We rent equipment to decorators and sign shops, and they keep asking for a machine that prints murals straight onto an indoor wall. I want an upright printer that stands on the floor, prints one strip, moves itself along and prints the next. Walls run from 2 m to 30 m long. A different crew has it every week, so expect knocks, spilt ink and rushed set-ups. Floors are hard and level. We'll build 200 a year, and each should cost us about €4,000 in parts and labour. We have a small machine shop and assembly hall, and suppliers nearby for casting, moulding, sheet metal, welding, extrusion, turning, rubber, plastic printing, coating and circuit boards.

It must print from 300 mm above the floor up to 2.5 m, under a 3.4 m ceiling. One full stroke plus the step to the next strip should take 4 s at most. The base can't cover more than 600 x 450 mm of floor, because hallways are narrow, and it has to stay 120 mm off the wall to clear skirting and pipes. Walls wander by up to 80 mm, and the head has to follow. Keep it under 70 kg, and let it come apart for the van with nothing longer than 2.2 m.

The printhead kit is settled: CMYK plus white UV-curing ink, nozzle rows 26 mm long, working a few millimetres off the wall. It carries 0.75 kg of ink and a laptop of up to 3 kg. Power is an ordinary 230 V socket, 600 W. The operator needs a stop within reach that kills motion and lamps, and the head mustn't drop when power goes.

# The design

**1. What the brief asks of the machine**

The strip is 2.2 m high and 26 mm wide. At 1 m/s with 5 m/s² ramps, a stroke takes 2.2/1 + 1/5 = 2.4 s, which leaves 1.6 s for the step. I estimate 60 kg in all, of which carriage, head and ink are 7.8 kg. Lifting those takes 7.8 x (9.8 + 5) = 115 N; rotor inertia and friction bring it to about 140 N.

**2. Wheels, not a track**

A track for a 30 m wall would have to be carried, laid and levelled by every crew. Four wheels have no end of travel. The price is that nothing guides the base, so the head's own slide must absorb the drift.

The deck is 520 x 380 x 10 mm and the wheels 125 mm, on a 275 mm wheelbase. The base covers 520 x 400 mm. That is short for a 3 m mast. But the head reaches out toward the wall, so I lay the base's long side that way, and the 450 mm limit then allows only 325 mm between axles. Outriggers would help more, but on plain feet they would have to be lifted for every strip. I keep the lift and travel motors and the 48 V supply low instead, and accept level floors only. Against knocks that isn't enough: outriggers on rollers must be added, as section 11 shows.

**3. A mast that fits the van**

A one-piece mast would be 2,890 mm long. I split each of the two rails into 1,445 mm halves, joined by a dowel and a splice plate. No wiring is fixed to the upper half; a steel flag there trips the limit switch on the carriage.

Two 40 mm rails, 260 mm over both, leave room for the belt between them. The machine steps along the wall, so two braces leaning 6 degrees prop the mast in that direction, up to 2.09 m.

Long profile guides would be costly and awkward to split. Instead, 8 mm hardened rods are bonded into seats on the rails' inner faces, and a 4 mm pin aligns them at the joint. Six grooved rollers run on them, three on eccentric bushes that set the preload. With the head fully out, its 2 kg loads the end rollers with about 2 x 14.8 x 0.315/0.208 = 45 N.

**4. Lifting at 1 m/s**

A 16 mm ball screw 2.6 m long would whirl at about 15.1 x 10⁷ x 13/2,600² = 290 rpm; at 20 mm lead it would need 3,000. A motor riding on the carriage would add 2.6 kg at the top of a tippy machine. So the motor lies under the deck and drives a steel-corded toothed belt, 15 mm wide.

- A 20-tooth pulley moves the belt 100 mm a turn. Through 5:1 gearing, 1 m/s is 3,000 rpm at the motor.
- The motor's 1.27 N m gives 1.27 x 5/0.0159 = 399 N before losses. With its driver limited to 340 W, I rate the axis at 235 N at full speed, against 140 N needed.
- At the 600 N peak the 12 mm foot shaft carries 9.5 N m. On the 9.5 mm left under its keyway that is about 57 MPa of shear. The belt's 600 N pull, 47 and 29 mm from the nearest bearings, adds up to 600 x 47 x 29/76 = 10.8 N m of bending, or 128 MPa. These sums leave out belt preload, the keyway's notch and fatigue; I must add them before release, and thicken the shaft if it falls short.
- A spring brake holds the carriage when power goes. The encoder is absolute, so no homing run is needed.
- Flags trip a switch near both ends, with rubber buffers behind them.

**5. Stepping without rocking the mast**

A closed-loop stepper drives the rear axle through 5:1 gearing and a 20:44 belt. A second belt turns the front axle, so a light wheel on an uneven floor doesn't spoil the step. The motor can hold 1.2 x 5 x 2.2 = 13 N m before losses, but the driver is limited to 3 N m, or 48 N at the floor. I estimate that 55 N would lift a wheel. The normal ramp of 0.2 m/s² needs only 60 x 0.2 = 12 N, plus rolling drag. I allow 0.9 s for a step, so that the mast's swing can die out.

**6. Following a crooked wall**

The head sits on a 12 x 40 mm arm on a miniature rail with two carriages, and moves 100 mm. Its face stands 140 to 240 mm beyond the base. Lifting loads the outer carriage with about 2 x 14.8 x 255/46 = 165 N.

A stepper with a two-start screw of 4 mm lead, Tr8 x 4, moves it at 40 mm/s. At 39% efficiency, 0.4 N m gives 2π x 0.4 x 0.39/0.004 = 245 N at standstill, against 100 N rated. The slide lies level, so no weight drives it and there is no brake; whether the screw locks itself against a push is to be tested. Two laser sensors measure the wall 50 mm, about two strips, ahead of the nozzles.

**7. A head that survives rental**

The 8 mm head plate is also the guard: nozzles, lamps and sensors lie 1 mm behind its face. UV lamps above and below the nozzles let one follow the ink on either stroke. A screw-on cap seals the nozzles between jobs, and is parked on the cabinet's back during printing. The tank necks stand out of a lid, so most spilt ink stays outside, but the open sight slots and key opening in the cover's front still need clear films against drips.

**8. Power, stop and moving lines**

Separate supplies give 48 V for drives, 24 V for lamps and logic, and 42 V for the printhead. The stop button sits beside the laptop. One contact drops the relay that feeds lamps, contactor and brake; the other breaks contactor and brake directly. Logic stays on.

Fibre and power reach the carriage in a drag chain between the rails. Ink tubes, flat cables and leads roll to the head in one clamped loop.

**9. Making 200 a year at €4,000**

- Plates are laser-cut aluminium. Bearing seats and other precise faces are milled from 6061. Casting patterns wouldn't pay back on so many different small pieces.
- Covers and brackets are laser-cut and folded, with open bends and screw flanges.
- Rails and braces are sawn extrusion. The rail's rod seat needs its own section, but 800 rails use 1,156 m a year.
- Axles, foot shaft and guide rods start as ground shaft, so their bearing and roller surfaces need no further work.
- Tyres are moulded, then turned true, because their diameter sets the step.
- Motors, gearheads, drivers, supplies, belts, bearings, rollers, miniature slide, lamps and printhead are bought.

**10. Assembly and service**

1. Bond tyres and guide rods, with the mast halves pinned together in a jig.
2. Fit the foot shaft and lower rails to the deck, then the 48 V supply, motors, axles, belts and skirts.
3. Add drivers, deck boxes and cabinet.
4. Fit the upper rails, splice and braces, and plumb the mast.
5. Slide the carriage on from the top and set its eccentrics.
6. Fit the top plate and idler, then clamp and tension the belt.
7. Wire up, close the covers, and fit the tray and stop button.

For the van, unclamp the belt and unscrew braces and splice; the upper mast lifts off. The carriage can then leave the lower rails under a normal ceiling.

**11. Check against the brief**

- Print height: the nozzles' middle reaches 272 to 2,834 mm on the buffers, but the limit switch trips at about 287 and 2,817. At the top, placing the ink is met. At the foot, the top nozzle row gets down to 287 + 10 = 297 mm; with only 3 mm to spare, the trip point is to be tested, and the lower flag moved down if it comes too early. At the foot of a downward stroke the upper lamp's window stops at 327 mm, so the head must rise about 90 mm before the step to cure the lowest ink with the lower lamp; to be tested.
- Ceiling: met; 3,049 mm over the tank caps with the carriage at the top.
- Stroke and step: 2.4 + 0.9 = 3.3 s calculated, plus 0.05 s upward for the lower lamp to pass the last ink, or about 3.6 s where the head rises to cure the foot of a strip; mast settling to be tested.
- Base: missed along the wall, where the outriggers that it needs span at least 600 mm against 450, and by about 20 mm the other way while the folding pair is out; can you allow that? Without them it covers 520 x 400 mm on the floor; higher up, the laptop tray overhangs it by 117 mm on the side away from the wall, and along the wall the head overhangs by 83 mm at one end and the stop button's bracket by 73 mm at the other.
- Distance: met with the folding outriggers in; at least 140 mm for the base and 126 mm for the carriage's ink box.
- Wander: the range is met, with 100 mm of travel. The slide moves at 40 mm/s, so at full lift speed it follows 40 mm in each metre of height. That is enough for a wall that leans 80 mm evenly over one strip, which takes 80/2.2 = 36 mm/s; a screw of 2 mm lead would give only 20, and stretch that stroke to 4 s. A bulge steeper than 40 mm in a metre still slows the stroke: one of 80 mm out and back within a strip takes 160/40 = 4 s, and there the 4 s target for stroke and step is missed. To meet it the slide must run faster than 160/(4 - 0.9 - 0.3) = 57 mm/s, since the rise at the foot takes 0.3 s; the motor's force at that speed is to be worked out.
- Wall length: met on walls with open ends; travel has no end, though a 30 m wall needs a long mains lead, and the base must be realigned if it drifts beyond the slide's range. Between two side walls, about 60 mm at one end and 470 mm at the other stay out of the nozzles' reach, and the outriggers will add to that. Can your customers accept those bare ends?
- Mass: 60 kg estimated without the outriggers and the catch; to be weighed with them.
- Longest piece: met, the brace at 1,960 mm.
- Rushed set-ups: not shown. After each van trip the crew must open the carriage cover, then clamp and tension the belt; a new crew must try this, and if it goes wrong the belt needs a quicker coupling.
- Ink: five 130 ml tanks; the filled weight of 0.75 kg is to be checked.
- Laptop: 30 N at 255 mm from the inner pivot puts about 8 MPa in the tray's link, and at most 30 x 167/350 = 14 MPa in the bearer under the tray; sag to be tested.
- Power: about 435 W in normal lifting, at 88% supply efficiency. All but the lift takes 182 W of that before the supplies' losses. The lift driver's full 450 W would push the total to (450 + 182)/0.88 = 718 W, so its limit is set to 340 W, which gives (340 + 182)/0.88 = 593 W at most; to be tested. That spares 7 W on an assumed efficiency, so if it measures worse, the limit must come down.
- Stop and holding brake: provided; to be tested.
- Cost: not costed, so €4,000 isn't shown; parts and labour must be priced before release, with the missing devices. Bought drives, rods instead of long profile guides, and little tooling serve it.

The weak spots are mine to own:

- I estimate that it tips along the wall at 5.3 degrees with full tanks at the top and 7.5 with the carriage down; toward the wall, at 10 and 14. It must be moved with the carriage down. To stand knocks it also needs outriggers on rollers along the wall, long enough for the usual 10-degree tilt test and a push of a fifth of its weight at 1.5 m. That push needs 0.2 x 1.5 = 0.30 m on either side of the weight, so they span at least 600 mm and break the 450 mm limit. Toward the wall the weight has only 0.258 - 0.06 = 0.20 m, so a second pair must reach 0.10 m further until the machine stands at the wall, which then stops a fall, and fold in there; the 0.30 m on the side away from the wall is to be tested.
- Nothing catches the carriage if a lift belt breaks. It needs an overspeed catch that grips the mast, whichever belt goes; its weight and its load on the rails are to be worked out.
- If the sensors fail, even the rated 100 N against the wall at 2.8 m is 280 N m. With its weight about 60 mm to the wall side of the middle, the base resists about 589 x 0.30 = 177 N m, so it would tip. The head needs a touch switch that stops the machine well below 177/2.8 = 63 N.
- White ink is stirred by hand, which a rushed crew may skip; whether its tank needs a stirrer is to be tested.

The model that follows has none of these changes yet. Please let no crew use it before the outriggers, the carriage catch and the touch switch are in.

design.py (build123d, millimetres) builds the pieces and their assembly, and ends with product, the parts list, where each made piece names the folder of its shop programs. Part 1 of 5:

FILE: design.py
"""Trackless wall mural printer: a four-wheel base, a twin-rail mast, a belt-lifted carriage and a head on a short slide.

Sizes and places are laid out with x pointing away from the wall, y along it and z up; STANCE then stands the machine
on the floor with its travel along x and the wall toward +y.
"""
import math
from contextlib import contextmanager

from build123d import *


X, Y, Z = Vector(1, 0, 0), Vector(0, 1, 0), Vector(0, 0, 1)
SIDES = (-1, 1)
STANCE = -90  # about z

# ---------------------------------------------------------------- standard sizes
PITCH = {3: 0.5, 4: 0.7, 5: 0.8, 6: 1, 8: 1.25, 12: 1}  # M12 is the sensors' fine thread
CLEAR = {3: 3.4, 4: 4.5, 5: 5.5, 6: 6.6, 8: 9}  # ISO 273, medium
SINK = 2.24  # ISO 10642 head, in diameters
CAP_HEAD = {3: (5.5, 2.5), 4: (7, 3), 5: (8.5, 4), 6: (10, 5), 8: (13, 6)}  # ISO 4762: head, key
BUTTON_HEAD = {3: (5.7, 2), 4: (7.6, 2.5), 5: (9.5, 3), 6: (10.5, 4), 8: (14, 5)}  # ISO 7380: head, key
BUTTON_FLANGE = {8: (17.8, 1.5)}  # ISO 7380-2: flange, its height
CLINCH_HOLE = {3: 4.2, 4: 5.4}
BEARINGS = {6204: (20, 28.6, 47, 14), 6001: (12, 17.1, 28, 8)}  # bore, inner ring, outside, width
SHEET, LIGHT_SHEET, BRACKET = 1, 1.5, 3  # steel covers, aluminium covers, steel brackets; inside bend radius = thickness
LEAD_IN, SEAT_TIGHT = 0.5, 0.02
PIN_D, PIN_L = 4, 12  # ISO 2338
LUG_T, LUG_L, NUT_M4_H = 0.8, 18, 3.2  # ring terminal M4; ISO 4032

# HTD 5M belts, 15 wide, and their pulleys
BELT_PITCH, BELT_W, BELT_LAND, BELT_BACK, BELT_TOOTH = 5, 15, 0.57, 1.08, 2
PULLEY_HUB, PULLEY_FLANGE, PULLEY_FACE = 8, 1.5, 17
PULLEY_L = PULLEY_HUB + 2 * PULLEY_FLANGE + PULLEY_FACE
PULLEY_MID = PULLEY_HUB + PULLEY_FLANGE + PULLEY_FACE / 2
SMALL_TEETH, LINK_TEETH, AXLE_TEETH = 20, 30, 44


def pitch_radius(teeth):
    return teeth * BELT_PITCH / (2 * math.pi)


# ---------------------------------------------------------------- base
DECK_L, DECK_W, DECK_T, DECK_Z = 520, 380, 10, 140
UNDER = DECK_Z - DECK_T
WHEEL_D, WHEEL_W, RIM_D, WHEEL_OUT, TYRE_SHOULDER = 125, 38, 96, 258, 5
AXLE_Y, AXLE_Z = 137.5, WHEEL_D / 2
AXLE_D, KEY_W, KEY_L, KEY_SEAT, KEY_TOP = 20, 6, 25, 3.5, 12.8  # DIN 6885 A
FLATS, FLATS_L, FLATS_PLAY, FLATS_WINDOW = 14, 7, 0.12, (21, 3)  # two flats at each end drive the wheel; length and corner of the hub's window
AXLE_PLATE_X, AXLE_PLATE_T, AXLE_PLATE_W, AXLE_PLATE_FOOT = 210, 20, 84, 28
AXLE_PLATE_SCREWS = (-20, 20)
AXLE_SET_HOLE = 8.5  # the front plates shift on their M6 screws, to tension the link belt and set the axles parallel
HUB_BACK, HUB_BORE = AXLE_PLATE_X + 0.5, AXLE_D + 0.04  # the hub slips onto the ground shaft, and stays clear of the bearing
HUB_L = WHEEL_OUT - HUB_BACK
HUB_BOSS_D, HUB_BARREL_D, HUB_RIM_T, HUB_WEB_T, HUB_WELL_D, HUB_WELL = 27, 38, 5, 8, 28, 12
SPOKES, WINDOW_R, WINDOW_TIP, WINDOW_HALF, WINDOW_CORNER = 6, 40, 21, 9, 3
FLUTE_W, FLUTE_R, FLUTE_DEEP = 3, (22, 40), 1
CAP_D, CAP_T, CAP_SPIGOT, CAP_PLAY = 34, 2, 5.5, 0.1
CAP_RING, CAP_GROOVE, CAP_GROOVE_Z = (24, 2), (24.8, 2.65), -2.6  # an O-ring, squeezed 20%, holds the cap; root and width of its groove
WELL_FLOOR = WHEEL_OUT - HUB_WELL
AXLE_END = WELL_FLOOR - 1  # short of the washer, so that this bears on the hub
AXLE_SHOULDER = AXLE_END - FLATS_L  # the end screw clamps the hub against the flats' shoulders
AXLE_BELT_X = 162
PULLEY_KEY_X = AXLE_BELT_X - PULLEY_MID + PULLEY_L / 2
LONG_SKIRT_Y, END_SKIRT_X, END_SKIRT_FOOT, SKIRT_FLANGE = AXLE_Y + AXLE_PLATE_W / 2, AXLE_PLATE_X - 2, 50, 18
LONG_SKIRT_SCREWS, END_SKIRT_SCREWS, SKIRT_SCREW_IN = (-130, 0, 130), (-70, 70), 11

# gearheads: 60 mm flange, 50 mm pilot, four M5 on a 70 circle, keyed 14 mm shaft
GEAR_SIDE, GEAR_PILOT, GEAR_CIRCLE, GEAR_SHAFT, GEAR_SHAFT_L, GEAR_L = 60, 50, 70, 14, 36, 70
GEAR_SCREWS = [(a * GEAR_CIRCLE / math.sqrt(8), b * GEAR_CIRCLE / math.sqrt(8)) for a in SIDES for b in SIDES]
MOTOR_Z, MOTOR_TO_BELT, TAKE_UP = 74, 27, 4
MOTOR_BRACKET_T, MOTOR_BRACKET_W, MOTOR_BRACKET_NECK, MOTOR_BRACKET_L = 4, 102, 68, 52
MOTOR_BRACKET_SCREWS = [(s * 41, d) for s in SIDES for d in (22, 42)]  # across, behind the motor's face
TRAVEL_BELT_C = 118.46  # a 400 mm belt on 20 and 44 teeth
TRAVEL_TILT = math.asin((MOTOR_Z - AXLE_Z) / TRAVEL_BELT_C)
TRAVEL_MOTOR = Vector(AXLE_BELT_X - MOTOR_TO_BELT, AXLE_Y - TRAVEL_BELT_C * math.cos(TRAVEL_TILT), MOTOR_Z)

SIDE_BOX, SIDE_BOX_AT = (174, 310, 68), Vector(163, -25, DECK_Z)
REAR_BOX, REAR_BOX_AT = (256, 166, 120), Vector(-106, 23, DECK_Z)
BOX_FOOT, BOX_SCREW_OUT, BOX_SCREW_IN = 14, 8, 30
VENT_W = 4
SIDE_VENTS, SIDE_VENT_Z, SIDE_VENT_L = [12 * k for k in range(-6, 7)], 36, 44
REAR_VENTS, REAR_VENT_Z, REAR_VENT_L = [-14 + 15 * k for k in range(5)], 62, 46
DRIVE_SUPPLY_AT, CONTACTOR_AT = Vector(135.5, -58, DECK_Z), Vector(185, 92, DECK_Z)
LARGE_SUPPLY, LARGE_SUPPLY_HOLES = (215, 115, 30), (75, 25)
DRIVE_SUPPLY, DRIVE_SUPPLY_HOLES = (232, 81, 31), (75, 25)
SMALL_SUPPLY, SMALL_SUPPLY_HOLES = (99, 82, 30), (37, 31)
CONTACTOR, EAR, EAR_T = (56, 36, 45), 10, 2
DRIVERS = {"Lift driver": ((124, 90, 35), -170), "Travel driver": ((100, 34, 76), -90), "Gap driver": ((70, 21, 55), -48)}  # size, x
RESISTOR, RESISTOR_AT = (50, 29, 16), Vector(0, 10, DECK_Z)  # takes the energy of the carriage on its way down
DECK_PORTS, DECK_GROMMET = [(-10, 75), (110, 100)], (30, 25)  # cable ways under the two boxes; hole, bore
DECK_EARTHS, BOX_EARTH_AT, REAR_EARTH_AT = [(140, 68), (-70, 92)], (75, 185), (-116, 200)  # x, y on the deck; y, z on the side box; x, z on the rear box
MAINS_D, CLIP_REACH, CLIP_T, SHORT_POST = 6, 10, 1, 10  # the mains cable and its two P-clips
DECK_CLIP_AT = (45, 75)
MOTOR_CLIP, MOTOR_CLIP_AT = (11, 13), (32, -19)  # bundle, reach; this P-clip keeps the lift motor's cables off the floor

# ---------------------------------------------------------------- mast
PROFILE, MAST_X, MAST_Y, MAST_W, RAIL_L = 40, -115, -90, 260, 1445
RAIL_U = (MAST_W - PROFILE) / 2
MAST_BACK = MAST_Y + PROFILE / 2
JOINT_Z, MAST_TOP = DECK_Z + RAIL_L, DECK_Z + 2 * RAIL_L
SLOT_W, SLOT_LIP, SLOT_DEEP, SKIN, PORT_D, PROFILE_R = 8, 4.5, 12.2, 1.8, 6.8, 2  # slot 8, for M6 slot nuts
ROD_D, ROD_OUT, ROD_RIB, ROD_SEAT, ROD_BED = 8, 3, 11, 8.3, 0.05  # an open half-round seat, with a bed of epoxy under the rod
ROD_SHORT, ROD_EDGE, ROD_BORE = 1, 0.2, PIN_D + 0.02  # a rod ends short of deck and top plate, so it never holds the rails apart
ROD_U = RAIL_U - PROFILE / 2 - ROD_OUT
DOWEL_D, DOWEL_L = 8, 40
TIE_T, TIE_W, TIE_H, TIE_Z = 6, 240, 40, 2405
FOOT_PLATE_H, FOOT_PLATE_SCREWS = 94, (20, 72)
JOINT_BAR_Z, JOINT_LEG, JOINT_H, JOINT_SCREWS = -65, 30, 140, (-47, -17, 20, 57)  # from the joint
CROWN_H, TOP_PLATE_T = 50, 10
FOOT_Z, FOOT_SHAFT_D, FOOT_BLOCK_T, FOOT_BLOCK_W, FOOT_BLOCK_SCREWS = 164, 12, 12, 38, (-14, 14)
FOOT_BLOCKS = [(-166, -1), (-82, 1), (-36, 1)]  # x of the bearing's face, the way it looks
FOOT_BELT_X, FOOT_SHAFT_END, CIRCLIP = -62, 2.5, (11.5, 16, 1)
FOOT_KEY_W, FOOT_KEY_L, FOOT_KEY_SEAT, FOOT_KEY_TOP = 4, 25, 2.5, 7.8  # DIN 6885 A
FOOT_SHAFT_X = FOOT_BLOCKS[0][0] - FOOT_SHAFT_END
FOOT_SHAFT_L = FOOT_BLOCKS[-1][0] + FOOT_SHAFT_END - FOOT_SHAFT_X
FOOT_KEYS = [x - PULLEY_MID + PULLEY_L / 2 - FOOT_SHAFT_X for x in (MAST_X, FOOT_BELT_X)]
BELT_SLOT_W, BELT_SLOT_Y = 18, (-176, -64)
LIFT_MOTOR = Vector(FOOT_BELT_X + MOTOR_TO_BELT, MAST_Y, MOTOR_Z)
BUFFERS, BUFFER = [(-106, -121), (-3, -121)], (20, 40, 6, 9)  # diameter, height, stud, its length
TOP_BUFFER_Y, TOP_BUFFER = -15, (15, 30, 4, 8)
IDLER_Z, IDLER_W, IDLER_SHAFT_D, IDLER_SHAFT_L = 2984, 36, 12, 64
HANGER_W, HANGER_T, HANGER_UP, HANGER_DOWN = 20, 12, 32, 11
JACK_U = (IDLER_W + HANGER_T) / 2 + 0.2
BRACE_LEAN, BRACE_L, BRACE_FOOT_Y = 6, 1958, 159
BRACE_SCREWS, BRACE_FOOT_SCREW = (1810, 1915), 35  # along the brace
BRACE_HEAD_Z, BRACE_HEAD_H, BRACE_HEAD_SCREWS, BRACE_HEAD_DEEP = 1925, 160, (20, 85), (64, 47)
BRACE_FOOT_W, BRACE_FOOT_L, BRACE_FOOT_H, BRACE_FOOT_SCREWS = 44, 32, 50, [(21, -12), (21, 12)]
LIMIT_U, FLAG, LIMIT_LEAD = -43, (16, 30, 6), 15  # the lower flag trips the limit so far before the buffers
FLAG_SCREWS = (-8, 8)

# cabinet: places are (across from the mast's middle, height above the floor)
CABINET_Z, CABINET_H, CABINET_D, PANEL_H, PANEL_T = 380, 610, 46, 720, 2
PANEL_SCREWS = (420, 690, 950, 1075)
LOGIC_SUPPLY_AT, HEAD_SUPPLY_AT, EARTH_AT, PANEL_CLIP_AT = (-45, 600), (-45, 810), (62, 800), (52, 432)
CAP_PARK_Z, CAP_SCREWS = 920, (-32, 32)  # while the machine prints, the nozzle cap is kept on the cabinet's back
CABINET_POSTS = [(s * 75, 405) for s in SIDES] + [(u, CAP_PARK_Z) for u in CAP_SCREWS]
MAIN_BOARD, MAIN_BOARD_AT = (84, 150), (60, 540)
STOP_BOARD, STOP_BOARD_AT = (70, 90), (58, 690)
STOP_PLUGS = {"supply": (-16, -33), "button": (0, -33), "carriage": (16, -33), "main": (-16, 34), "contactor": (0, 34), "brake": (16, 34)}
BOARD_T, BOARD_HOLE, BOARD_EDGE, BOARD_POST = 1.6, 3.2, 4.5, 10
INLET_Z, ROCKER_Z, USB_Z, CONTROLS_Y = 765, 830, 882, 22
GROMMET, SMALL_GROMMET, HARNESS_DEEP = (20, 15), (8, 5), 26  # hole, bore; from the panel
HARNESS_U, TOP_HARNESS_U = 106, 64  # the upper way lies beside the mains parts, not over them
HARNESS_SLIT = 7  # the cover comes off its cables by this slit, which the grommet's tongue closes
COVER_EARTH_AT = (-5, 735)
PANEL_LUGS = [(0, 0), (30, LUG_T + NUT_M4_H), (-30, 2 * LUG_T + NUT_M4_H)]  # turn and height on the earth stud; the inlet's lies lowest, under a nut of its own
RAIL_CLIPS = [(RAIL_U, 1130), (RAIL_U, 1420)]  # P-clips behind the near rail keep the leads out of the carriage's way
STOP_HOLE, STOP_DISC, USB_HOLE = 16.2, (21, 45, 0.5), 16.2

# laptop tray
MOUNT_Z, MOUNT_H, MOUNT_SCREWS = 1150, 140, (-53, 53)
KNUCKLE_W, KNUCKLE_H, KNUCKLE_REACH, KNUCKLE_Z, KNUCKLE_SCREWS = 30, 32, 21, 1124, (-9, 9)
LINK_L, LINK_H, LINK_ANGLE = 144, 16, 70
SWING_PIN_R, SWING_PIN_OUT, SWING_HOLE = 11, 5, 8  # a pin in each knuckle stops the swing at 10 degrees each way, clear of the carriage
TRAY_L, TRAY_W, TRAY_T, TRAY_Z, TRAY_BACK, TRAY_LIP, GUSSET = 265, 332, 2.5, 1108, 62, 13, (44, 14)
BEARER_L, BEARER_T, BEARER_SCREW_X = 200, 10, 17  # under the tray
LAPTOP, LAPTOP_X, LID_L, LID_T, LID_LEAN = (232, 320, 15), 30, 228, 6, 20
STOP_AT, STOP_SCREWS = Vector(-36, 203, 36), (126, 144)  # the stop button, beside the laptop's screen, from the tray's origin
STOP_BRACKET_T, STOP_BRACKET_H, STOP_BRACKET_Y = 2, 48, (116, 160, 228)
STOP_CLIP = (4, CLIP_REACH)  # bundle, reach; a P-clip under the bracket's first nut grips the button's lead

# ---------------------------------------------------------------- carriage: from the lower middle of the plate's front
CARRIAGE = Vector(MAST_X, -122, 1055)
LIFT_RANGE, GAP_RANGE = (-875, 1687), (-25, 75)
PLATE_W, PLATE_H, PLATE_T = 260, 285, 8
ROLLER_D, ROLLER_ROOT, ROLLER_W, ROLLER_RING = 30, 26, 14, 15.5
ROLLER_U, ROLLER_V = ROD_U - ROD_D / 2 - ROLLER_ROOT / 2, (42, 146, 250)
ROLLER_Y = MAST_Y - CARRIAGE.Y
BUSH_D, BUSH_SEAT, BUSH_SPIGOT, BUSH_BORE, BUSH_FLATS, ECCENTRIC = 16, 12, 7, 8.1, 14, 0.75  # the spigot ends inside the plate, so that the screw clamps the bush
BUSH_L = ROLLER_Y - ROLLER_W / 2 - PLATE_T
CLAMP_W, CLAMP_H, CLAMP_T, CLAMP_V, CLAMP_GROOVE = 34, 35, 6, (39, 75), 3  # the lower clamp leaves the buffers 22 of stroke above the foot pulley
CLAMP_SCREWS = [(a * 12, b * 10) for a in SIDES for b in SIDES]
PAD_T = 7
CHAIN_U, CHAIN_W, CHAIN_H, CHAIN_R, CHAIN_WALL = 37, 30, 16, 30, 2.5
CHAIN_Y, CHAIN_LOOP_Z = MAST_BACK - 10, 668
CHAIN_END_L, CHAIN_END_SCREWS = 26, (-6, 6)
CHAIN_FIXED_Z, CHAIN_MOVING_V = JOINT_Z + JOINT_BAR_Z + 8, 58
FIXED_REACH, MOVING_REACH = MAST_BACK - CHAIN_Y, CARRIAGE.Y - CHAIN_Y + 2 * CHAIN_R
CHAIN_LEADS, BRIDGE = (19, 5), (15, 8, 2)  # in each chain end the leads lie side by side on a bridge, and are tied to it
BRIDGE_Y = (BRIDGE[1] - CHAIN_END_L) / 2
STRAP_W, STRAP_T, STRAP_HEAD = 2.5, 1, (5, 4.7, 3.6)  # cable tie
COVER_W, COVER_D, COVER_FOOT, INK_OUT, INK_V = 266, 91, 30, 159, 185
COVER_TOP, COVER_NOTCH = PLATE_H - 0.3, (-100, -78)  # the cover slides out from under the tank lid, past the capped tanks
COVER_POSTS, COVER_TAB_SCREW = [(78, 276), (20, 152), (124, 123), (0, 39)], (-124, 123)
SIGHT_SLOTS, SIGHT_V, SIGHT_W, SIGHT_L = [-135 + 27 * k for k in range(10)], 236, 7, 50
KEY_WINDOW, KEY_WINDOW_AT, LAMPS = (60, 16), (-6, 65), [(99, 101), (99, 115)]
KEY_BOARD, KEY_BOARD_AT, KEY_BOARD_POST = (100, 64), (-6, 82), 16
KEY_PLUGS = {"lamp": (-38, -2), "fan": (-25, -2), "link": (-2, -2), "supply": (26, -2), "laser": (42, -14), "signals": (42, 12)}
WALL_SCREWS, WALL_TAB, ARM_WAY, ARM_WAY_V = [(-120, 55), (-120, 164)], 21, 40, (84, 148)
TANKS, TANK, TANK_Y, TANK_V, TANK_NECK, TANK_CAP = [-79 + 46 * k for k in range(5)], (42, 50, 76), -58, 192, 24, (34, 17)
RACK_U, RACK_SCREWS, RACK_SCREW_V = (-105, 128), (-90, 13, 116), 212
NECK_H, NECK_HOLE, TANK_LID_U, TANK_LID_Y = 22, 30, (-108, COVER_W / 2), (-85, PLATE_T)  # the necks stand out of the lid, in grommets that shed spilt ink
LASER_BLOCK, LASER_AT, LASER_D, LASER_SCREWS = (48, 18, 37), (39, -64), 12, (-15, 15)
LASER_DROP, LASER_PORT = 24, (84, -64)
LIMIT_V, SENSOR_D = 265, 12
HEAD_BOARD, HEAD_BOARD_AT = (88, 48), (-66, 56)

# gap slide: 12 mm miniature rail and NEMA 17 lead screw stepper
SLIDE_V, SLIDE_U, SLIDE_L, SLIDE_PITCH, SLIDE_H, SLIDE_BLOCKS, SLIDE_HOLES = 110, -32.5, 195, 25, 13, (-31, 15), 20
SLIDE_SCREWS = [SLIDE_U + SLIDE_PITCH * (k - 3.5) for k in range(8)]
ARM_T, ARM_H, ARM_END, ARM_SCREWS, ARM_SINK, ARM_SEAT = 12, 40, 38, (-12, 12), 7, 2
SCREW_Y, NUT_U, NUT_BLOCK, NUT_BLOCK_SCREWS, NUT_CIRCLE, NUT_BARREL = -46, -14, (12, 35, 28), (-8, 8), 16, 10.2
GAP_MOTOR_U, GAP_PLATE, GAP_PLATE_SCREWS, NEMA_PILOT, NEMA_HOLES, NEMA_SIDE = 73, (8, 70, 48), (-14, 14), 22, 31, 42.3
GAP_LIMITS, GAP_LIMIT_V = (-112, 46), 91  # each sees a carriage's flank from 1.5 away, 2 before the end of the range
COLLAR_U, COLLAR = -96.5, (8.05, 16, 8)  # DIN 705 A; stops the nut before a carriage leaves the rail
NUT_SCREWS = [(a * NUT_CIRCLE / math.sqrt(8), b * NUT_CIRCLE / math.sqrt(8)) for a in SIDES for b in SIDES]

# the head's tubes and leads roll in a loop between a shelf on the slide arm and the tank rack
SADDLE, SADDLE_WAY, SADDLE_SCREWS = (8, 34, 10), (18, 7), (-12.5, 12.5)
SHELF_U, SHELF_T, SHELF_SCREWS = (-160, -5), 3, (-140, SLIDE_BLOCKS[0])  # the second stands midway between the arm's counterbores
LOOP_Y, LOOP_FLOOR, LOOP_ROOF, LINE_D = -SLIDE_H - ARM_T / 2, SLIDE_V + ARM_H / 2 + SHELF_T, TANK_V - LIGHT_SHEET, 3
LOOP_MOVING_U, LOOP_FIXED_U, LOOP_U = -118, -100, -50  # the two clamps, and the bend, which moves half as far as the head: from -87.5 to -37.5

# head: from the middle of its face toward the wall
HEAD_IN_CARRIAGE = Vector(-310, -83, 92)
HEAD = CARRIAGE + HEAD_IN_CARRIAGE
HEAD_L, HEAD_W, HEAD_H, HEAD_PLATE_T, HEAD_STRIP = 145, 150, 130, 8, 27
ARM_IN_HEAD = Vector(0, -SLIDE_H - ARM_T / 2, SLIDE_V) - Vector(0, HEAD_IN_CARRIAGE.Y, HEAD_IN_CARRIAGE.Z)
ARM_START = HEAD_IN_CARRIAGE.X + HEAD_PLATE_T - ARM_SEAT
NOZZLE_Y, NOZZLE_WINDOW, PRINTHEAD_FLANGE, PRINTHEAD_SCREWS = -8, (46, 36), (66, 58, 4), (28, 24)
GUARD, WINDOW_PLAY = 1, 1  # the head plate is the guard: nozzles, lamps and sensors lie so far behind its face
DATUM_Z, CAM_Z, CAM_D, CAM_H, CAM_FLATS, CAM_BORE, CAM_THROW = 24, -18, 10, 7, 8, 3.1, 0.3  # the printhead turns on a pin, and a cam sets its skew
SENSORS = [(42, s * 48) for s in SIDES]  # two strips ahead of the nozzles, so the wall is known before they get there
LAMP_Z, LAMP_WINDOW, LAMP_SCREWS, LAMP_SPACER = 47, (40, 14), (-25, 25), 2  # above and below the nozzles: one follows them on either stroke
LAMP_BODY, LAMP_VENT_X, LAMP_VENT_L, LAMP_VENTS = (60, 26, 62), 40, 44, [NOZZLE_Y + 8 * k for k in range(-3, 4)]
HOLDER, CUP, CUP_SEAT, CUP_STEM = (80, 40, 6), (38, 30, 4), 2.5, 5  # the nozzle cap; on the head plate its lip is squeezed 0.5 on the nozzle face
DAMPERS = [NOZZLE_Y + 9 * (k - 2) for k in range(5)]
HEAD_TOP_SCREWS, HEAD_SIDE_SCREWS, HEAD_BACK_SCREWS = (-54, 54), (-54, 54), [(2, -15), (2, 10)]
HEAD_VENTS, HEAD_VENT_L, HEAD_WAY = [-62 + 16 * k for k in range(4)], 100, (50, (-6, 53))
GRILLE, GRILLE_AT, GRILLE_SLOTS, FAN_HOLES, FAN_DUCT = (91, 78), (56.5, -5), (9, 10, 3, 66), 50, 57


# ---------------------------------------------------------------- features
def on(point, way, across=None):
    """A place at point whose z axis is way."""
    way = Vector(way)
    return Location(Plane(Vector(point), x_dir=across or (Y if abs(way.X) > 0.9 else X), z_dir=way))


def stood(v):
    """A point or direction of the layout, as the machine stands."""
    return [round(a, 6) for a in Vector(v).rotate(Axis.Z, STANCE)]


def about(middle, size):
    return middle - size / 2, middle + size / 2


def corners(a, b):
    return [(i * a, j * b) for i in SIDES for j in SIDES]


def board_holes(size, at=(0, 0)):
    return [(at[0] + a, at[1] + b) for a, b in corners(size[0] / 2 - BOARD_EDGE, size[1] / 2 - BOARD_EDGE)]


def block(x, y, z, mode=Mode.ADD):
    """A box between two values on each axis."""
    with Locations((sum(x) / 2, sum(y) / 2, sum(z) / 2)):
        Box(abs(x[1] - x[0]), abs(y[1] - y[0]), abs(z[1] - z[0]), mode=mode)


def boss(points, way, d, height):
    with Locations(*[on(p, way) for p in points]):
        Cylinder(d / 2, height, align=(Align.CENTER, Align.CENTER, Align.MIN))


def holes(points, way, d, depth):
    """Holes into a face that looks along way."""
    with Locations(*[on(p, way) for p in points]):
        Cylinder(d / 2, depth, align=(Align.CENTER, Align.CENTER, Align.MAX), mode=Mode.SUBTRACT)


def tapped(points, way, size, depth):
    """Blind threads; the tap drill goes two pitches deeper."""
    holes(points, way, size, depth)
    holes(points, way, round(size - PITCH[size] + 0.01, 1), depth + 2 * PITCH[size])


def cone(points, way, mouth, d):
    with Locations(*[on(p, way) for p in points]):
        Cone(d / 2, mouth / 2, (mouth - d) / 2, align=(Align.CENTER, Align.CENTER, Align.MAX), mode=Mode.SUBTRACT)


def countersunk(points, way, size, depth):
    holes(points, way, CLEAR[size], depth)
    cone(points, way, SINK * size, CLEAR[size])


def slots(points, way, along, length, width, depth):
    """Round-ended slots into a face that looks along way."""
    with BuildSketch(*[Plane(on(p, way, along)) for p in points]) as outline:
        SlotOverall(length, width)
    extrude(outline.sketch, amount=depth, dir=-Vector(way), mode=Mode.SUBTRACT)


def windows(points, way, along, size, depth, radius=1):
    with BuildSketch(*[Plane(on(p, way, along)) for p in points]) as outline:
        RectangleRounded(*size, radius)
    extrude(outline.sketch, amount=depth, dir=-Vector(way), mode=Mode.SUBTRACT)


def prism(along, points, span, mode=Mode.ADD):
    """An outline, given on the other two axes, drawn out along X, Y or Z."""
    plane = Plane.YZ if along is X else Plane.XZ if along is Y else Plane.XY
    with BuildSketch(plane.offset(span[0] * plane.z_dir.dot(along))) as outline:
        Polygon(*points, align=None)
    extrude(outline.sketch, amount=span[1] - span[0], dir=along, mode=mode)


def fold(along, points, t, span):
    """Sheet bent at right angles: one face follows points (on the other two axes), the metal lies to their left."""
    plane = Plane.YZ if along is X else Plane.XZ if along is Y else Plane.XY
    line = [Vector(*p) for p in points]
    left = [Z.cross(b - a).normalized() * t for a, b in zip(line, line[1:])]
    other = [line[0] + left[0], *(p + m + n for p, m, n in zip(line[1:], left, left[1:])), line[-1] + left[-1]]
    with BuildSketch(plane.offset(span[0] * plane.z_dir.dot(along))) as section:
        Polygon(*[(p.X, p.Y) for p in line + other[::-1]], align=None)
        for p, q, m, n in zip(line[1:], other[1:], left, left[1:]):
            outer, inner = (p, q) if m.cross(n).Z > 0 else (q, p)
            fillet(section.vertices().sort_by_distance(outer)[0], 2 * t)
            fillet(section.vertices().sort_by_distance(inner)[0], t)
    extrude(section.sketch, amount=span[1] - span[0], dir=along)


def hood(length, width, height, foot=0):
    """A sheet box, open below; with foot, its -x and +y walls end in flanges."""
    a, b, t = length / 2, width / 2, SHEET
    fold(Y, [(a, 0), (a, height), (-a, height)] + ([(-a, t), (-a - foot, t)] if foot else [(-a, 0)]), t, (2 * t - b, b - 2 * t))
    fold(X, ([(b + foot, t), (b, t)] if foot else [(b, 0)]) + [(b, height), (-b, height), (-b, 0)], t, (2 * t - a, a - 2 * t))
    for s in SIDES:  # the side walls run on over the corners
        block((-a, a), (s * b, s * (b - t)), (3 * t if foot and s > 0 else 0, height - 3 * t))


def turned(points):
    """A body of revolution about z through (radius, z) points."""
    with BuildSketch(Plane.XZ) as half:
        Polygon(*points, align=None)
    revolve(half.sketch, Axis.Z)


def hexagon(point, way, flats, height, mode=Mode.ADD):
    with BuildSketch(Plane(on(point, way))) as outline:
        RegularPolygon(flats / 2, 6, major_radius=False)
    extrude(outline.sketch, amount=height, mode=mode)


def box_screws(size):
    """The screws in a deck box's two feet, from its middle."""
    a, b = size[0] / 2, size[1] / 2
    return [(-a - BOX_SCREW_OUT, b - BOX_SCREW_IN), (-a - BOX_SCREW_OUT, -b + 2.5 * BOX_SCREW_IN), (-a + 2.5 * BOX_SCREW_IN, b + BOX_SCREW_OUT), (a - BOX_SCREW_IN, b + BOX_SCREW_OUT)]


def brace_point(along):
    """y and z of a point on a brace's axis."""
    lean = math.radians(BRACE_LEAN)
    return BRACE_FOOT_Y - along * math.sin(lean), DECK_Z + along * math.cos(lean)


# where screws meet the deck
FRONT_PLATE_POINTS, REAR_PLATE_POINTS = ([(a * (AXLE_PLATE_X - AXLE_PLATE_T / 2), b * AXLE_Y + d) for a in SIDES for d in AXLE_PLATE_SCREWS] for b in SIDES)
RAIL_POINTS = [(MAST_X + s * RAIL_U, MAST_Y) for s in SIDES]
END_BLOCK_POINTS, MIDDLE_BLOCK_POINTS = ([(x - s * FOOT_BLOCK_T / 2, MAST_Y + d) for x, s in blocks for d in FOOT_BLOCK_SCREWS] for blocks in (FOOT_BLOCKS[::2], FOOT_BLOCKS[1:2]))
MOTOR_BRACKET_POINTS = [(m.X - s * d, m.Y + a) for m, s in ((LIFT_MOTOR, -1), (TRAVEL_MOTOR, 1)) for a, d in MOTOR_BRACKET_SCREWS]
SKIRT_POINTS = [(x, s * (LONG_SKIRT_Y - SKIRT_SCREW_IN)) for s in SIDES for x in LONG_SKIRT_SCREWS] + [(s * (END_SKIRT_X - SKIRT_SCREW_IN), y) for s in SIDES for y in END_SKIRT_SCREWS]
BOX_POINTS = [(at.X + x, at.Y + y) for size, at in ((SIDE_BOX, SIDE_BOX_AT), (REAR_BOX, REAR_BOX_AT)) for x, y in box_screws(size)]
SUPPLY_POINTS = [(DRIVE_SUPPLY_AT.X + b, DRIVE_SUPPLY_AT.Y + a) for a, b in corners(*DRIVE_SUPPLY_HOLES)]
EAR_POINTS = [(x, REAR_BOX_AT.Y + s * (size[0] + EAR) / 2) for size, x in DRIVERS.values() for s in SIDES] + [(CONTACTOR_AT.X + s * (CONTACTOR[0] + EAR) / 2, CONTACTOR_AT.Y) for s in SIDES]
EAR_POINTS += [(RESISTOR_AT.X, RESISTOR_AT.Y + s * (RESISTOR[0] + EAR) / 2) for s in SIDES]
BRACE_FOOT_POINTS = [(MAST_X + s * (RAIL_U - PROFILE / 2 - a), brace_point(BRACE_FOOT_SCREW)[0] + b) for s in SIDES for a, b in BRACE_FOOT_SCREWS]


# ================================================================ made pieces: base
def make_deck():
    top, under = lambda points: [(x, y, DECK_T) for x, y in points], lambda points: [(x, y, 0) for x, y in points]
    with BuildPart() as deck:
        with BuildSketch():
            RectangleRounded(DECK_L, DECK_W, 3)
            with Locations((FOOT_BELT_X, sum(BELT_SLOT_Y) / 2)):
                RectangleRounded(BELT_SLOT_W, BELT_SLOT_Y[1] - BELT_SLOT_Y[0], 5, mode=Mode.SUBTRACT)
            with Locations(*DECK_PORTS):
                Circle(DECK_GROMMET[0] / 2, mode=Mode.SUBTRACT)
        extrude(amount=DECK_T)
        countersunk(top(REAR_PLATE_POINTS), Z, 6, DECK_T)
        holes(top(FRONT_PLATE_POINTS), Z, AXLE_SET_HOLE, DECK_T)
        countersunk(under(RAIL_POINTS), -Z, 8, DECK_T)
        countersunk(under(END_BLOCK_POINTS + SUPPLY_POINTS), -Z, 4, DECK_T)
        holes(top(MIDDLE_BLOCK_POINTS), Z, CLEAR[4], DECK_T)  # the middle bearing finds its place on the shaft
        holes(top(BOX_POINTS + EAR_POINTS + DECK_EARTHS + [DECK_CLIP_AT, MOTOR_CLIP_AT]), Z, 4, DECK_T)
        holes(top(MOTOR_BRACKET_POINTS + BRACE_FOOT_POINTS), Z, 5, DECK_T)
        holes(top(BUFFERS), Z, BUFFER[2], DECK_T)
        tapped(under(SKIRT_POINTS), -Z, 4, 6.2)
    return deck.part


def make_axle_plate():
    """The axle lies on z; the bearing goes in from z = 0."""
    _, _, seat, width = BEARINGS[6204]
    with BuildPart() as plate:
        block(about(0, AXLE_PLATE_W), (AXLE_PLATE_FOOT - AXLE_Z, UNDER - AXLE_Z), (-AXLE_PLATE_T, 0))
        fillet(plate.edges().filter_by(Axis.Z).group_by(Axis.Y)[0], 6)
        holes([(0, 0, 0)], Z, seat - SEAT_TIGHT, width)
        holes([(0, 0, 0)], Z, seat - 6, AXLE_PLATE_T)
        cone([(0, 0, 0)], Z, seat - SEAT_TIGHT + 2 * LEAD_IN, seat - SEAT_TIGHT)
        tapped([(x, UNDER - AXLE_Z, -AXLE_PLATE_T / 2) for x in AXLE_PLATE_SCREWS], Y, 6, 14)
    return plate.part


def axle_end_outline():
    return [(AXLE_D / 2 - LEAD_IN, AXLE_END), (AXLE_D / 2, AXLE_END - LEAD_IN)]


def make_axle():
    """Ground 20 h6 shaft along z, with two flats for each wheel and two keyways"""
    end = [(0, AXLE_END), *axle_end_outline()]
    with BuildPart() as axle:
        turned(end + [(r, -z) for r, z in end[::-1]])
        slots([(AXLE_D / 2, 0, s * PULLEY_KEY_X) for s in SIDES], X, Z, KEY_L, KEY_W, KEY_SEAT)
        for side, s in corners(1, 1):
            block((side * (FLATS - FLATS_PLAY) / 2, side * AXLE_D), about(0, AXLE_D), (s * AXLE_SHOULDER, s * AXLE_END), Mode.SUBTRACT)
        for s in SIDES:
            tapped([(0, 0, s * AXLE_END)], Z * s, 6, 15)
    return axle.part


def hub_outline():
    bore, well, rim, boss_r, back, seat = HUB_BORE / 2, HUB_WELL_D / 2, RIM_D / 2, HUB_BOSS_D / 2, HUB_L - WHEEL_W, AXLE_SHOULDER - HUB_BACK
    return [(bore + LEAD_IN, 0), (boss_r, 0), (boss_r, back), (rim - 1, back), (rim, back + 1), (rim, HUB_L - 1), (rim - 1, HUB_L), (well + LEAD_IN, HUB_L), (well, HUB_L - LEAD_IN),
            (well, HUB_L - HUB_WELL), (FLATS / 2 - 0.5, HUB_L - HUB_WELL), (FLATS / 2 - 0.5, seat), (bore, seat), (bore, LEAD_IN)]


def hub_window():
    return [(WINDOW_TIP - 4, 0), (WINDOW_R, -WINDOW_HALF), (WINDOW_R, WINDOW_HALF)]


def make_wheel_hub():
    with BuildPart() as hub:
        turned(hub_outline())
        with BuildSketch(Plane.XY.offset(HUB_L - WHEEL_W)):  # hollow behind the spokes
            Circle(RIM_D / 2 - HUB_RIM_T)
            Circle(HUB_BARREL_D / 2, mode=Mode.SUBTRACT)
        extrude(amount=WHEEL_W - HUB_WEB_T, mode=Mode.SUBTRACT)
        with BuildSketch() as window:
            Polygon(*hub_window(), align=None)
            fillet(window.vertices(), WINDOW_CORNER)
        for k in range(SPOKES):
            extrude(Pos(0, 0, HUB_L) * window.sketch.rotate(Axis.Z, 360 * k / SPOKES), amount=HUB_WEB_T, dir=-Z, mode=Mode.SUBTRACT)
        with BuildSketch(Plane.XY.offset(HUB_L)):  # a flute down each spoke
            with PolarLocations(sum(FLUTE_R) / 2, SPOKES, start_angle=180 / SPOKES):
                SlotCenterToCenter(FLUTE_R[1] - FLUTE_R[0], FLUTE_W)
        extrude(amount=-FLUTE_DEEP, mode=Mode.SUBTRACT)
        windows([(0, 0, HUB_L - HUB_WELL)], Z, X, (FLATS, FLATS_WINDOW[0]), WELL_FLOOR - AXLE_SHOULDER + LEAD_IN, FLATS_WINDOW[1])
    return hub.part


def make_tyre():
    """The tread is turned true to the bore."""
    with BuildPart() as tyre:
        boss([(0, 0, 0)], Z, WHEEL_D, WHEEL_W)
        fillet(tyre.edges().filter_by(GeomType.CIRCLE), TYRE_SHOULDER)
        holes([(0, 0, WHEEL_W)], Z, RIM_D + 0.1, WHEEL_W)
    return tyre.part


def cap_outline():
    spigot = (HUB_WELL_D - CAP_PLAY) / 2
    return [(0, CAP_T), (CAP_D / 2 - 1, CAP_T), (CAP_D / 2, CAP_T - 1), (CAP_D / 2, LEAD_IN), (CAP_D / 2 - LEAD_IN, 0), (spigot, 0), (spigot, LEAD_IN - CAP_SPIGOT), (spigot - LEAD_IN, -CAP_SPIGOT), (0, -CAP_SPIGOT)]


def make_hub_cap():
    """Pushed in by hand, and prised out by the chamfer under its rim."""
    root, width = CAP_GROOVE
    with BuildPart() as cap:
        turned(cap_outline())
        holes([(0, 0, CAP_GROOVE_Z + width / 2)], Z, CAP_D, width)
        boss([(0, 0, CAP_GROOVE_Z - width / 2)], Z, root, width)
    return cap.part


def skirt(length, foot, screws):
    """Hangs from z = 0; its outside is y = 0."""
    with BuildPart() as sheet:
        fold(X, [(SKIRT_FLANGE, 0), (0, 0), (0, foot - UNDER)], SHEET, about(0, length))
        holes([(x, SKIRT_SCREW_IN, 0) for x in screws], Z, CLEAR[4], SHEET)
    return sheet.part


def make_long_skirt():
    return skirt(2 * (AXLE_PLATE_X - AXLE_PLATE_T) - 1, AXLE_PLATE_FOOT, LONG_SKIRT_SCREWS)


def make_end_skirt():
    return skirt(2 * AXLE_Y - AXLE_PLATE_W - 3, END_SKIRT_FOOT, END_SKIRT_SCREWS)


def make_motor_bracket():
    """The gearhead's face lies on y = 0 about the origin; slots both ways take up the belt"""
    t, top, half, neck = MOTOR_BRACKET_T, UNDER - MOTOR_Z, MOTOR_BRACKET_W / 2, MOTOR_BRACKET_NECK / 2
    with BuildPart() as bracket:
        fold(X, [(MOTOR_BRACKET_L, top), (-t, top), (-t, -neck)], t, (-half, half))
        for s in SIDES:
            prism(Y, [(s * half, top - 24), (s * neck, top - 24 - half + neck), (s * neck, -neck), (s * half, -neck)], (-t, 0), Mode.SUBTRACT)
        slots([(0, 0, 0)], Y, Z, GEAR_PILOT + 0.4 + TAKE_UP, GEAR_PILOT + 0.4, t)
        slots([(a, 0, b) for a, b in GEAR_SCREWS], Y, Z, CLEAR[5] + TAKE_UP, CLEAR[5], t)
        slots([(a, d, top) for a, d in MOTOR_BRACKET_SCREWS], Z, X, CLEAR[5] + TAKE_UP, CLEAR[5], t)
    return bracket.part


def make_side_box():
    with BuildPart() as box:
        hood(*SIDE_BOX, BOX_FOOT)
        slots([(x, SIDE_BOX[1] / 2, SIDE_VENT_Z) for x in SIDE_VENTS], Y, Z, SIDE_VENT_L, VENT_W, SHEET)
        holes([(x, y, SHEET) for x, y in box_screws(SIDE_BOX)], Z, CLEAR[4], SHEET)
        holes([(-SIDE_BOX[0] / 2, BOX_EARTH_AT[0] - SIDE_BOX_AT.Y, BOX_EARTH_AT[1] - DECK_Z)], -X, 4, SHEET)
    return box.part


def make_rear_box():
    way = Vector(MAST_X + HARNESS_U, MAST_BACK + PANEL_T + HARNESS_DEEP, DECK_Z + REAR_BOX[2]) - REAR_BOX_AT
    with BuildPart() as box:
        hood(*REAR_BOX, BOX_FOOT)
        for s in SIDES:
            slots([(s * REAR_BOX[0] / 2, y, REAR_VENT_Z) for y in REAR_VENTS], X * s, Z, REAR_VENT_L, VENT_W, SHEET)
        holes([(x, y, SHEET) for x, y in box_screws(REAR_BOX)], Z, CLEAR[4], SHEET)
        holes([way], Z, GROMMET[0], SHEET)
        holes([(REAR_EARTH_AT[0] - REAR_BOX_AT.X, REAR_BOX[1] / 2, REAR_EARTH_AT[1] - DECK_Z)], Y, 4, SHEET)
    return box.part


# ================================================================ made pieces: mast
def profile_section(rod=False):
    """40 x 40 with 8 mm slots; with rod, the +x face is closed and carries the guide rod's seat."""
    h, n, floor = PROFILE / 2, SLOT_W / 2, PROFILE / 2 - SLOT_DEEP
    room = [(h - SKIN, 10), (11.4, 10), (floor, floor - 1.4)]
    mouth = [(h + 1, n), (h - SLOT_LIP, n), (h - SLOT_LIP, n + 3), (h - SKIN, n + 3)]
    with BuildSketch() as section:
        RectangleRounded(PROFILE, PROFILE, PROFILE_R)
        for turn in range(0, 360, 90):
            half = [(h - 3.5, 10), *room[1:]] if rod and turn == 0 else mouth + room
            outline = [Vector(a, b).rotate(Axis.Z, turn) for a, b in half + [(a, -b) for a, b in half[::-1]]]
            Polygon(*[(p.X, p.Y) for p in outline], align=None, mode=Mode.SUBTRACT)
        with GridLocations(30, 30, 2, 2):
            RectangleRounded(6.4, 6.4, 1, mode=Mode.SUBTRACT)
        Circle(PORT_D / 2, mode=Mode.SUBTRACT)
        if rod:
            with Locations((h, 0)):
                Rectangle(ROD_OUT, ROD_RIB, align=(Align.MIN, Align.CENTER))
            with Locations((h + ROD_OUT + (ROD_SEAT - ROD_D) / 2 - ROD_BED, 0)):
                Circle(ROD_SEAT / 2, mode=Mode.SUBTRACT)
    return section.sketch


def make_rail():
    """Tapped at one end, dowelled at the other; the upper rails stand upside down."""
    with BuildPart() as rail:
        extrude(profile_section(rod=True), amount=RAIL_L, dir=Z)
        holes([(0, 0, 0)], -Z, 8, 24)
        holes([(0, 0, RAIL_L)], Z, DOWEL_D, DOWEL_L / 2 + 1)
    return rail.part


def make_guide_rod():
    """Its faced end, at the mast's joint, takes the pin that centres it on the next rod"""
    r = ROD_D / 2
    with BuildPart() as rod:
        turned([(0, ROD_SHORT), (r, ROD_SHORT), (r, RAIL_L - ROD_EDGE), (r - ROD_EDGE, RAIL_L), (0, RAIL_L)])
        holes([(0, 0, RAIL_L)], Z, ROD_BORE, PIN_L / 2 + 1)
    return rod.part


def make_brace():
    with BuildPart() as brace:
        extrude(Pos(0, 0, -5) * profile_section(), amount=BRACE_L + 5, dir=Z)
        split(bisect_by=Plane.XY.rotated((-BRACE_LEAN, 0, 0)))  # the foot stands flat on the deck
    return brace.part


def make_brace_head():
    """Its back lies on the rail (y = 0), its cheek beside the brace."""
    side = PROFILE / 2 + BRACKET
    with BuildPart() as head:
        fold(Z, [(3 - PROFILE / 2, 0), (side, 0), (side, BRACE_HEAD_DEEP[0])], BRACKET, (0, BRACE_HEAD_H))
        prism(X, [(BRACE_HEAD_DEEP[0], 0), (BRACE_HEAD_DEEP[0], BRACE_HEAD_H), (BRACE_HEAD_DEEP[1], BRACE_HEAD_H)], (PROFILE / 2, side), Mode.SUBTRACT)
        holes([(0, BRACKET, z) for z in BRACE_HEAD_SCREWS], Y, CLEAR[6], BRACKET)
        holes([(side, y - MAST_BACK, z - BRACE_HEAD_Z) for y, z in map(brace_point, BRACE_SCREWS)], X, CLEAR[6], BRACKET)
    return head.part


def make_brace_foot():
    with BuildPart() as foot:
        fold(Y, [(0, BRACE_FOOT_H), (0, 0), (BRACE_FOOT_L, 0)], BRACKET, about(0, BRACE_FOOT_W))
        holes([(BRACKET, 0, brace_point(BRACE_FOOT_SCREW)[1] - DECK_Z)], X, CLEAR[6], BRACKET)
        holes([(a, b, BRACKET) for a, b in BRACE_FOOT_SCREWS], Z, CLEAR[5], BRACKET)
    return foot.part


def cross_plate(height, screws, extra=()):
    with BuildPart() as plate:
        with BuildSketch():
            RectangleRounded(TIE_W, height, 2, align=(Align.CENTER, Align.MIN))
        extrude(amount=TIE_T)
        holes([(s * RAIL_U, v, TIE_T) for s in SIDES for v in screws], Z, CLEAR[6], TIE_T)
        if extra:
            holes([(u, v, TIE_T) for u, v in extra], Z, CLEAR[4], TIE_T)
    return plate.part


def make_foot_plate():
    return cross_plate(FOOT_PLATE_H, FOOT_PLATE_SCREWS)


def make_tie_plate():
    return cross_plate(TIE_H, [TIE_H / 2])


def make_crown_plate():
    return cross_plate(CROWN_H, [CROWN_H / 2], [(LIMIT_U, CROWN_H / 2 + d) for d in FLAG_SCREWS])


def make_joint_plate():
    """Ties the lower rails and splices the upper ones to them; y = 0 is the joint."""
    half, inner, bar, top = TIE_W / 2, TIE_W / 2 - JOINT_LEG, JOINT_BAR_Z + TIE_H, JOINT_BAR_Z + JOINT_H
    with BuildPart() as plate:
        with BuildSketch() as outline:
            Polygon((-half, JOINT_BAR_Z), (half, JOINT_BAR_Z), (half, top), (inner, top), (inner, bar), (-inner, bar), (-inner, top), (-half, top), align=None)
            fillet(outline.vertices(), 3)
        extrude(amount=TIE_T)
        holes([(s * RAIL_U, v, TIE_T) for s in SIDES for v in JOINT_SCREWS], Z, CLEAR[6], TIE_T)
        holes([(CHAIN_U + d, CHAIN_FIXED_Z + CHAIN_END_L / 2 - JOINT_Z, TIE_T) for d in CHAIN_END_SCREWS], Z, 4, TIE_T)
    return plate.part


def make_top_plate():
    with BuildPart() as plate:
        with BuildSketch():
            RectangleRounded(MAST_W, PROFILE, PROFILE_R)
        extrude(amount=TOP_PLATE_T)
        holes([(s * RAIL_U, 0, TOP_PLATE_T) for s in SIDES], Z, CLEAR[8], TOP_PLATE_T)
        holes([(s * JACK_U, 0, TOP_PLATE_T) for s in SIDES], Z, CLEAR[6], TOP_PLATE_T)
        holes([(s * ROLLER_U, TOP_BUFFER_Y, TOP_PLATE_T) for s in SIDES], Z, TOP_BUFFER[2], TOP_PLATE_T)
    return plate.part


def make_limit_flag():
    with BuildPart() as flag:
        with BuildSketch():
            RectangleRounded(*FLAG[:2], 2)
        extrude(amount=FLAG[2])
        holes([(0, d, FLAG[2]) for d in FLAG_SCREWS], Z, 4, FLAG[2])
    return flag.part


def make_foot_block():
    _, _, seat, width = BEARINGS[6001]
    drop = FOOT_Z - DECK_Z
    with BuildPart() as foot:
        block(about(0, FOOT_BLOCK_W), (-drop, 0), (-FOOT_BLOCK_T, 0))
        boss([(0, 0, 0)], -Z, FOOT_BLOCK_W, FOOT_BLOCK_T)
        holes([(0, 0, 0)], Z, seat - SEAT_TIGHT, width)
        holes([(0, 0, 0)], Z, seat - 4, FOOT_BLOCK_T)
        cone([(0, 0, 0)], Z, seat - SEAT_TIGHT + 2 * LEAD_IN, seat - SEAT_TIGHT)
        tapped([(x, -drop, -FOOT_BLOCK_T / 2) for x in FOOT_BLOCK_SCREWS], -Y, 4, 11.2)
    return foot.part


def shaft_outline(d, length):
    return [(0, 0), (d / 2 - LEAD_IN, 0), (d / 2, LEAD_IN), (d / 2, length - LEAD_IN), (d / 2 - LEAD_IN, length), (0, length)]


FOOT_GROOVES = (FOOT_SHAFT_END - 1.1, FOOT_SHAFT_L - FOOT_SHAFT_END)  # DIN 471, 1.1 wide


def make_foot_shaft():
    with BuildPart() as shaft:
        turned(shaft_outline(FOOT_SHAFT_D, FOOT_SHAFT_L))
        for z in FOOT_GROOVES:
            holes([(0, 0, z + 1.1)], Z, 2 * FOOT_SHAFT_D, 1.1)
            boss([(0, 0, z)], Z, CIRCLIP[0], 1.1)
        slots([(FOOT_SHAFT_D / 2, 0, z) for z in FOOT_KEYS], X, Z, FOOT_KEY_L, FOOT_KEY_W, FOOT_KEY_SEAT)
    return shaft.part


def make_idler_shaft():
    with BuildPart() as shaft:
        turned(shaft_outline(IDLER_SHAFT_D - 0.02, IDLER_SHAFT_L))
    return shaft.part


def make_idler_hanger():
    """The idler's shaft lies on z; a jack screw goes in from above, a set screw from below."""
    with BuildPart() as hanger:
        block(about(0, HANGER_W), (-HANGER_DOWN, HANGER_UP), about(0, HANGER_T))
        holes([(0, 0, HANGER_T / 2)], Z, IDLER_SHAFT_D, HANGER_T)
        tapped([(0, HANGER_UP, 0)], Y, 6, 20)
        holes([(0, -HANGER_DOWN, 0)], -Y, 4, HANGER_DOWN)
    return hanger.part

# ================================================================ made pieces: cabinet and tray
LOGIC_SUPPLY_POINTS = [(LOGIC_SUPPLY_AT[0] + b, LOGIC_SUPPLY_AT[1] + a) for a, b in corners(*LARGE_SUPPLY_HOLES)]
HEAD_SUPPLY_POINTS = [(HEAD_SUPPLY_AT[0] + b, HEAD_SUPPLY_AT[1] + a) for a, b in corners(*SMALL_SUPPLY_HOLES)]
CABINET_BOARD_POINTS = board_holes(MAIN_BOARD, MAIN_BOARD_AT) + board_holes(STOP_BOARD, STOP_BOARD_AT)
LOW_FLAG_Z = CARRIAGE.Z + LIMIT_V + LIFT_RANGE[0] - FLAG[1] / 2 + LIMIT_LEAD
CABINET_MID = CABINET_Z + CABINET_H / 2
HARNESS_WAYS = [(HARNESS_U, -1), (TOP_HARNESS_U, 1)]  # below and above
SWING_PIN = X.rotate(Axis.Z, LINK_ANGLE) * SWING_PIN_R


def make_cabinet_panel():
    face = lambda points: [(u, z - CABINET_Z, PANEL_T) for u, z in points]
    with BuildPart() as panel:
        with BuildSketch():
            RectangleRounded(MAST_W, PANEL_H, 2, align=(Align.CENTER, Align.MIN))
        extrude(amount=PANEL_T)
        holes(face((s * RAIL_U, z) for s in SIDES for z in PANEL_SCREWS), Z, CLEAR[6], PANEL_T)
        holes(face(LOGIC_SUPPLY_POINTS + [(LIMIT_U, LOW_FLAG_Z + d) for d in FLAG_SCREWS]), Z, CLEAR[4], PANEL_T)
        holes(face(HEAD_SUPPLY_POINTS), Z, CLEAR[3], PANEL_T)
        holes(face(CABINET_BOARD_POINTS), Z, CLINCH_HOLE[3], PANEL_T)
        holes(face(CABINET_POSTS + [EARTH_AT, PANEL_CLIP_AT]), Z, 4, PANEL_T)  # clinch studs
    return panel.part


def make_cabinet_cover():
    """Open toward z = 0; y runs down the mast."""
    side = lambda heights: [(MAST_W / 2, CABINET_MID - z, CONTROLS_Y) for z in heights]
    with BuildPart() as cover:
        hood(MAST_W, CABINET_H, CABINET_D)
        windows(side([ROCKER_Z]), X, Y, (28.5, 22), SHEET, 0.3)
        windows(side([INLET_Z]), X, Y, (27.5, 32), SHEET)  # IEC 60320 C14
        holes(side([INLET_Z - 20, INLET_Z + 20]), X, CLEAR[3], SHEET)
        holes(side([USB_Z]), X, USB_HOLE, SHEET)
        holes([(u, CABINET_MID - z, CABINET_D) for u, z in CABINET_POSTS], Z, CLEAR[4], SHEET)
        holes([(COVER_EARTH_AT[0], CABINET_MID - COVER_EARTH_AT[1], CABINET_D)], Z, 4, SHEET)
        slots([(12 * k, s * 190, CABINET_D) for k in range(-8, 9) for s in SIDES if s > 0 or k < 3], Z, Y, 50, VENT_W, SHEET)  # none near the mains switch
        for u, s in HARNESS_WAYS:
            holes([(u, -s * CABINET_H / 2, HARNESS_DEEP)], Y * -s, GROMMET[0], SHEET)
            block(about(u, HARNESS_SLIT), (-s * CABINET_H / 2, -s * (CABINET_H / 2 - SHEET)), (0, HARNESS_DEEP), Mode.SUBTRACT)
    return cover.part


def make_tray_mount():
    with BuildPart() as mount:
        with BuildSketch():
            RectangleRounded(PROFILE, MOUNT_H, 8)
        extrude(amount=TIE_T)
        holes([(0, v, TIE_T) for v in MOUNT_SCREWS], Z, CLEAR[6], TIE_T)
        countersunk([(a, KNUCKLE_Z - MOUNT_Z, 0) for a in KNUCKLE_SCREWS], -Z, 5, TIE_T)
    return mount.part


def make_knuckle():
    with BuildPart() as knuckle:
        block((-KNUCKLE_REACH, 0), about(0, KNUCKLE_W), about(0, KNUCKLE_H))
        Cylinder(KNUCKLE_W / 2, KNUCKLE_H)
        holes([(0, 0, KNUCKLE_H / 2)], Z, 8, KNUCKLE_H)
        holes([SWING_PIN + Z * (KNUCKLE_H / 2)], Z, PIN_D - SEAT_TIGHT, PIN_L - SWING_PIN_OUT)
        tapped([(-KNUCKLE_REACH, y, 0) for y in KNUCKLE_SCREWS], -X, 5, 12)
    return knuckle.part


def make_tray_link():
    with BuildPart() as link:
        with BuildSketch():
            with Locations((LINK_L / 2, 0)):
                SlotCenterToCenter(LINK_L, KNUCKLE_W)
        extrude(amount=LINK_H)
        holes([(0, 0, LINK_H), (LINK_L, 0, LINK_H)], Z, 8.2, LINK_H)
        holes([(SWING_PIN_R, 0, 0), (LINK_L - SWING_PIN_R, 0, 0)], -Z, SWING_HOLE, SWING_PIN_OUT + 1)
    return link.part


def make_tray_bearer():
    """Carries the tray's floor from the outer knuckle"""
    with BuildPart() as bearer:
        with BuildSketch():
            with Locations((BEARER_L / 2, 0)):
                SlotCenterToCenter(BEARER_L, KNUCKLE_W)
        extrude(amount=BEARER_T)
        holes([(0, 0, BEARER_T)], Z, CLEAR[8], BEARER_T)
        holes([(KNUCKLE_REACH + BEARER_SCREW_X, 0, BEARER_T)], Z, 4, BEARER_T)
    return bearer.part


def make_tray():
    t, half = TRAY_T, TRAY_W / 2
    with BuildPart() as tray:
        fold(Y, [(0, TRAY_BACK), (0, 0), (TRAY_L - t, 0), (TRAY_L - t, -TRAY_LIP)], t, (2 * t - half, half - 2 * t))
        fold(X, [(-half, TRAY_BACK), (-half, 0), (half, 0), (half, TRAY_BACK)], t, (2 * t, GUSSET[0]))
        prism(Y, [(GUSSET[0], GUSSET[1]), (GUSSET[0], TRAY_BACK), (GUSSET[1], TRAY_BACK)], (-half, half), Mode.SUBTRACT)
        for s in SIDES:  # bend reliefs
            block((GUSSET[0], GUSSET[0] + t), (s * half, s * (half - 3 * t)), (0, t), Mode.SUBTRACT)
        holes([(t, y, KNUCKLE_Z - TRAY_Z) for y in KNUCKLE_SCREWS], X, CLEAR[5], t)
        holes([(BEARER_SCREW_X, 0, t)], Z, CLEAR[4], t)
        holes([(t, y, STOP_AT.Z) for y in STOP_SCREWS], X, CLEAR[4], t)
    return tray.part


def make_stop_bracket():
    """Screwed behind the tray's back; the button is struck toward the wall, where the machine stands widest"""
    t, (start, step, end) = STOP_BRACKET_T, STOP_BRACKET_Y
    with BuildPart() as bracket:
        fold(Z, [(0, start), (0, step), (STOP_AT.X, step), (STOP_AT.X, end)], t, about(0, STOP_BRACKET_H))
        holes([(0, y, 0) for y in STOP_SCREWS], X, CLEAR[4], t)
        holes([(STOP_AT.X, STOP_AT.Y, 0)], X, STOP_HOLE, t)
    return bracket.part


# ================================================================ made pieces: carriage
CLAMP_POINTS = [(a, v + b) for v in CLAMP_V for a, b in CLAMP_SCREWS]
CHAIN_END_POINTS = [(CHAIN_U + d, CHAIN_MOVING_V + CHAIN_END_L / 2) for d in CHAIN_END_SCREWS]
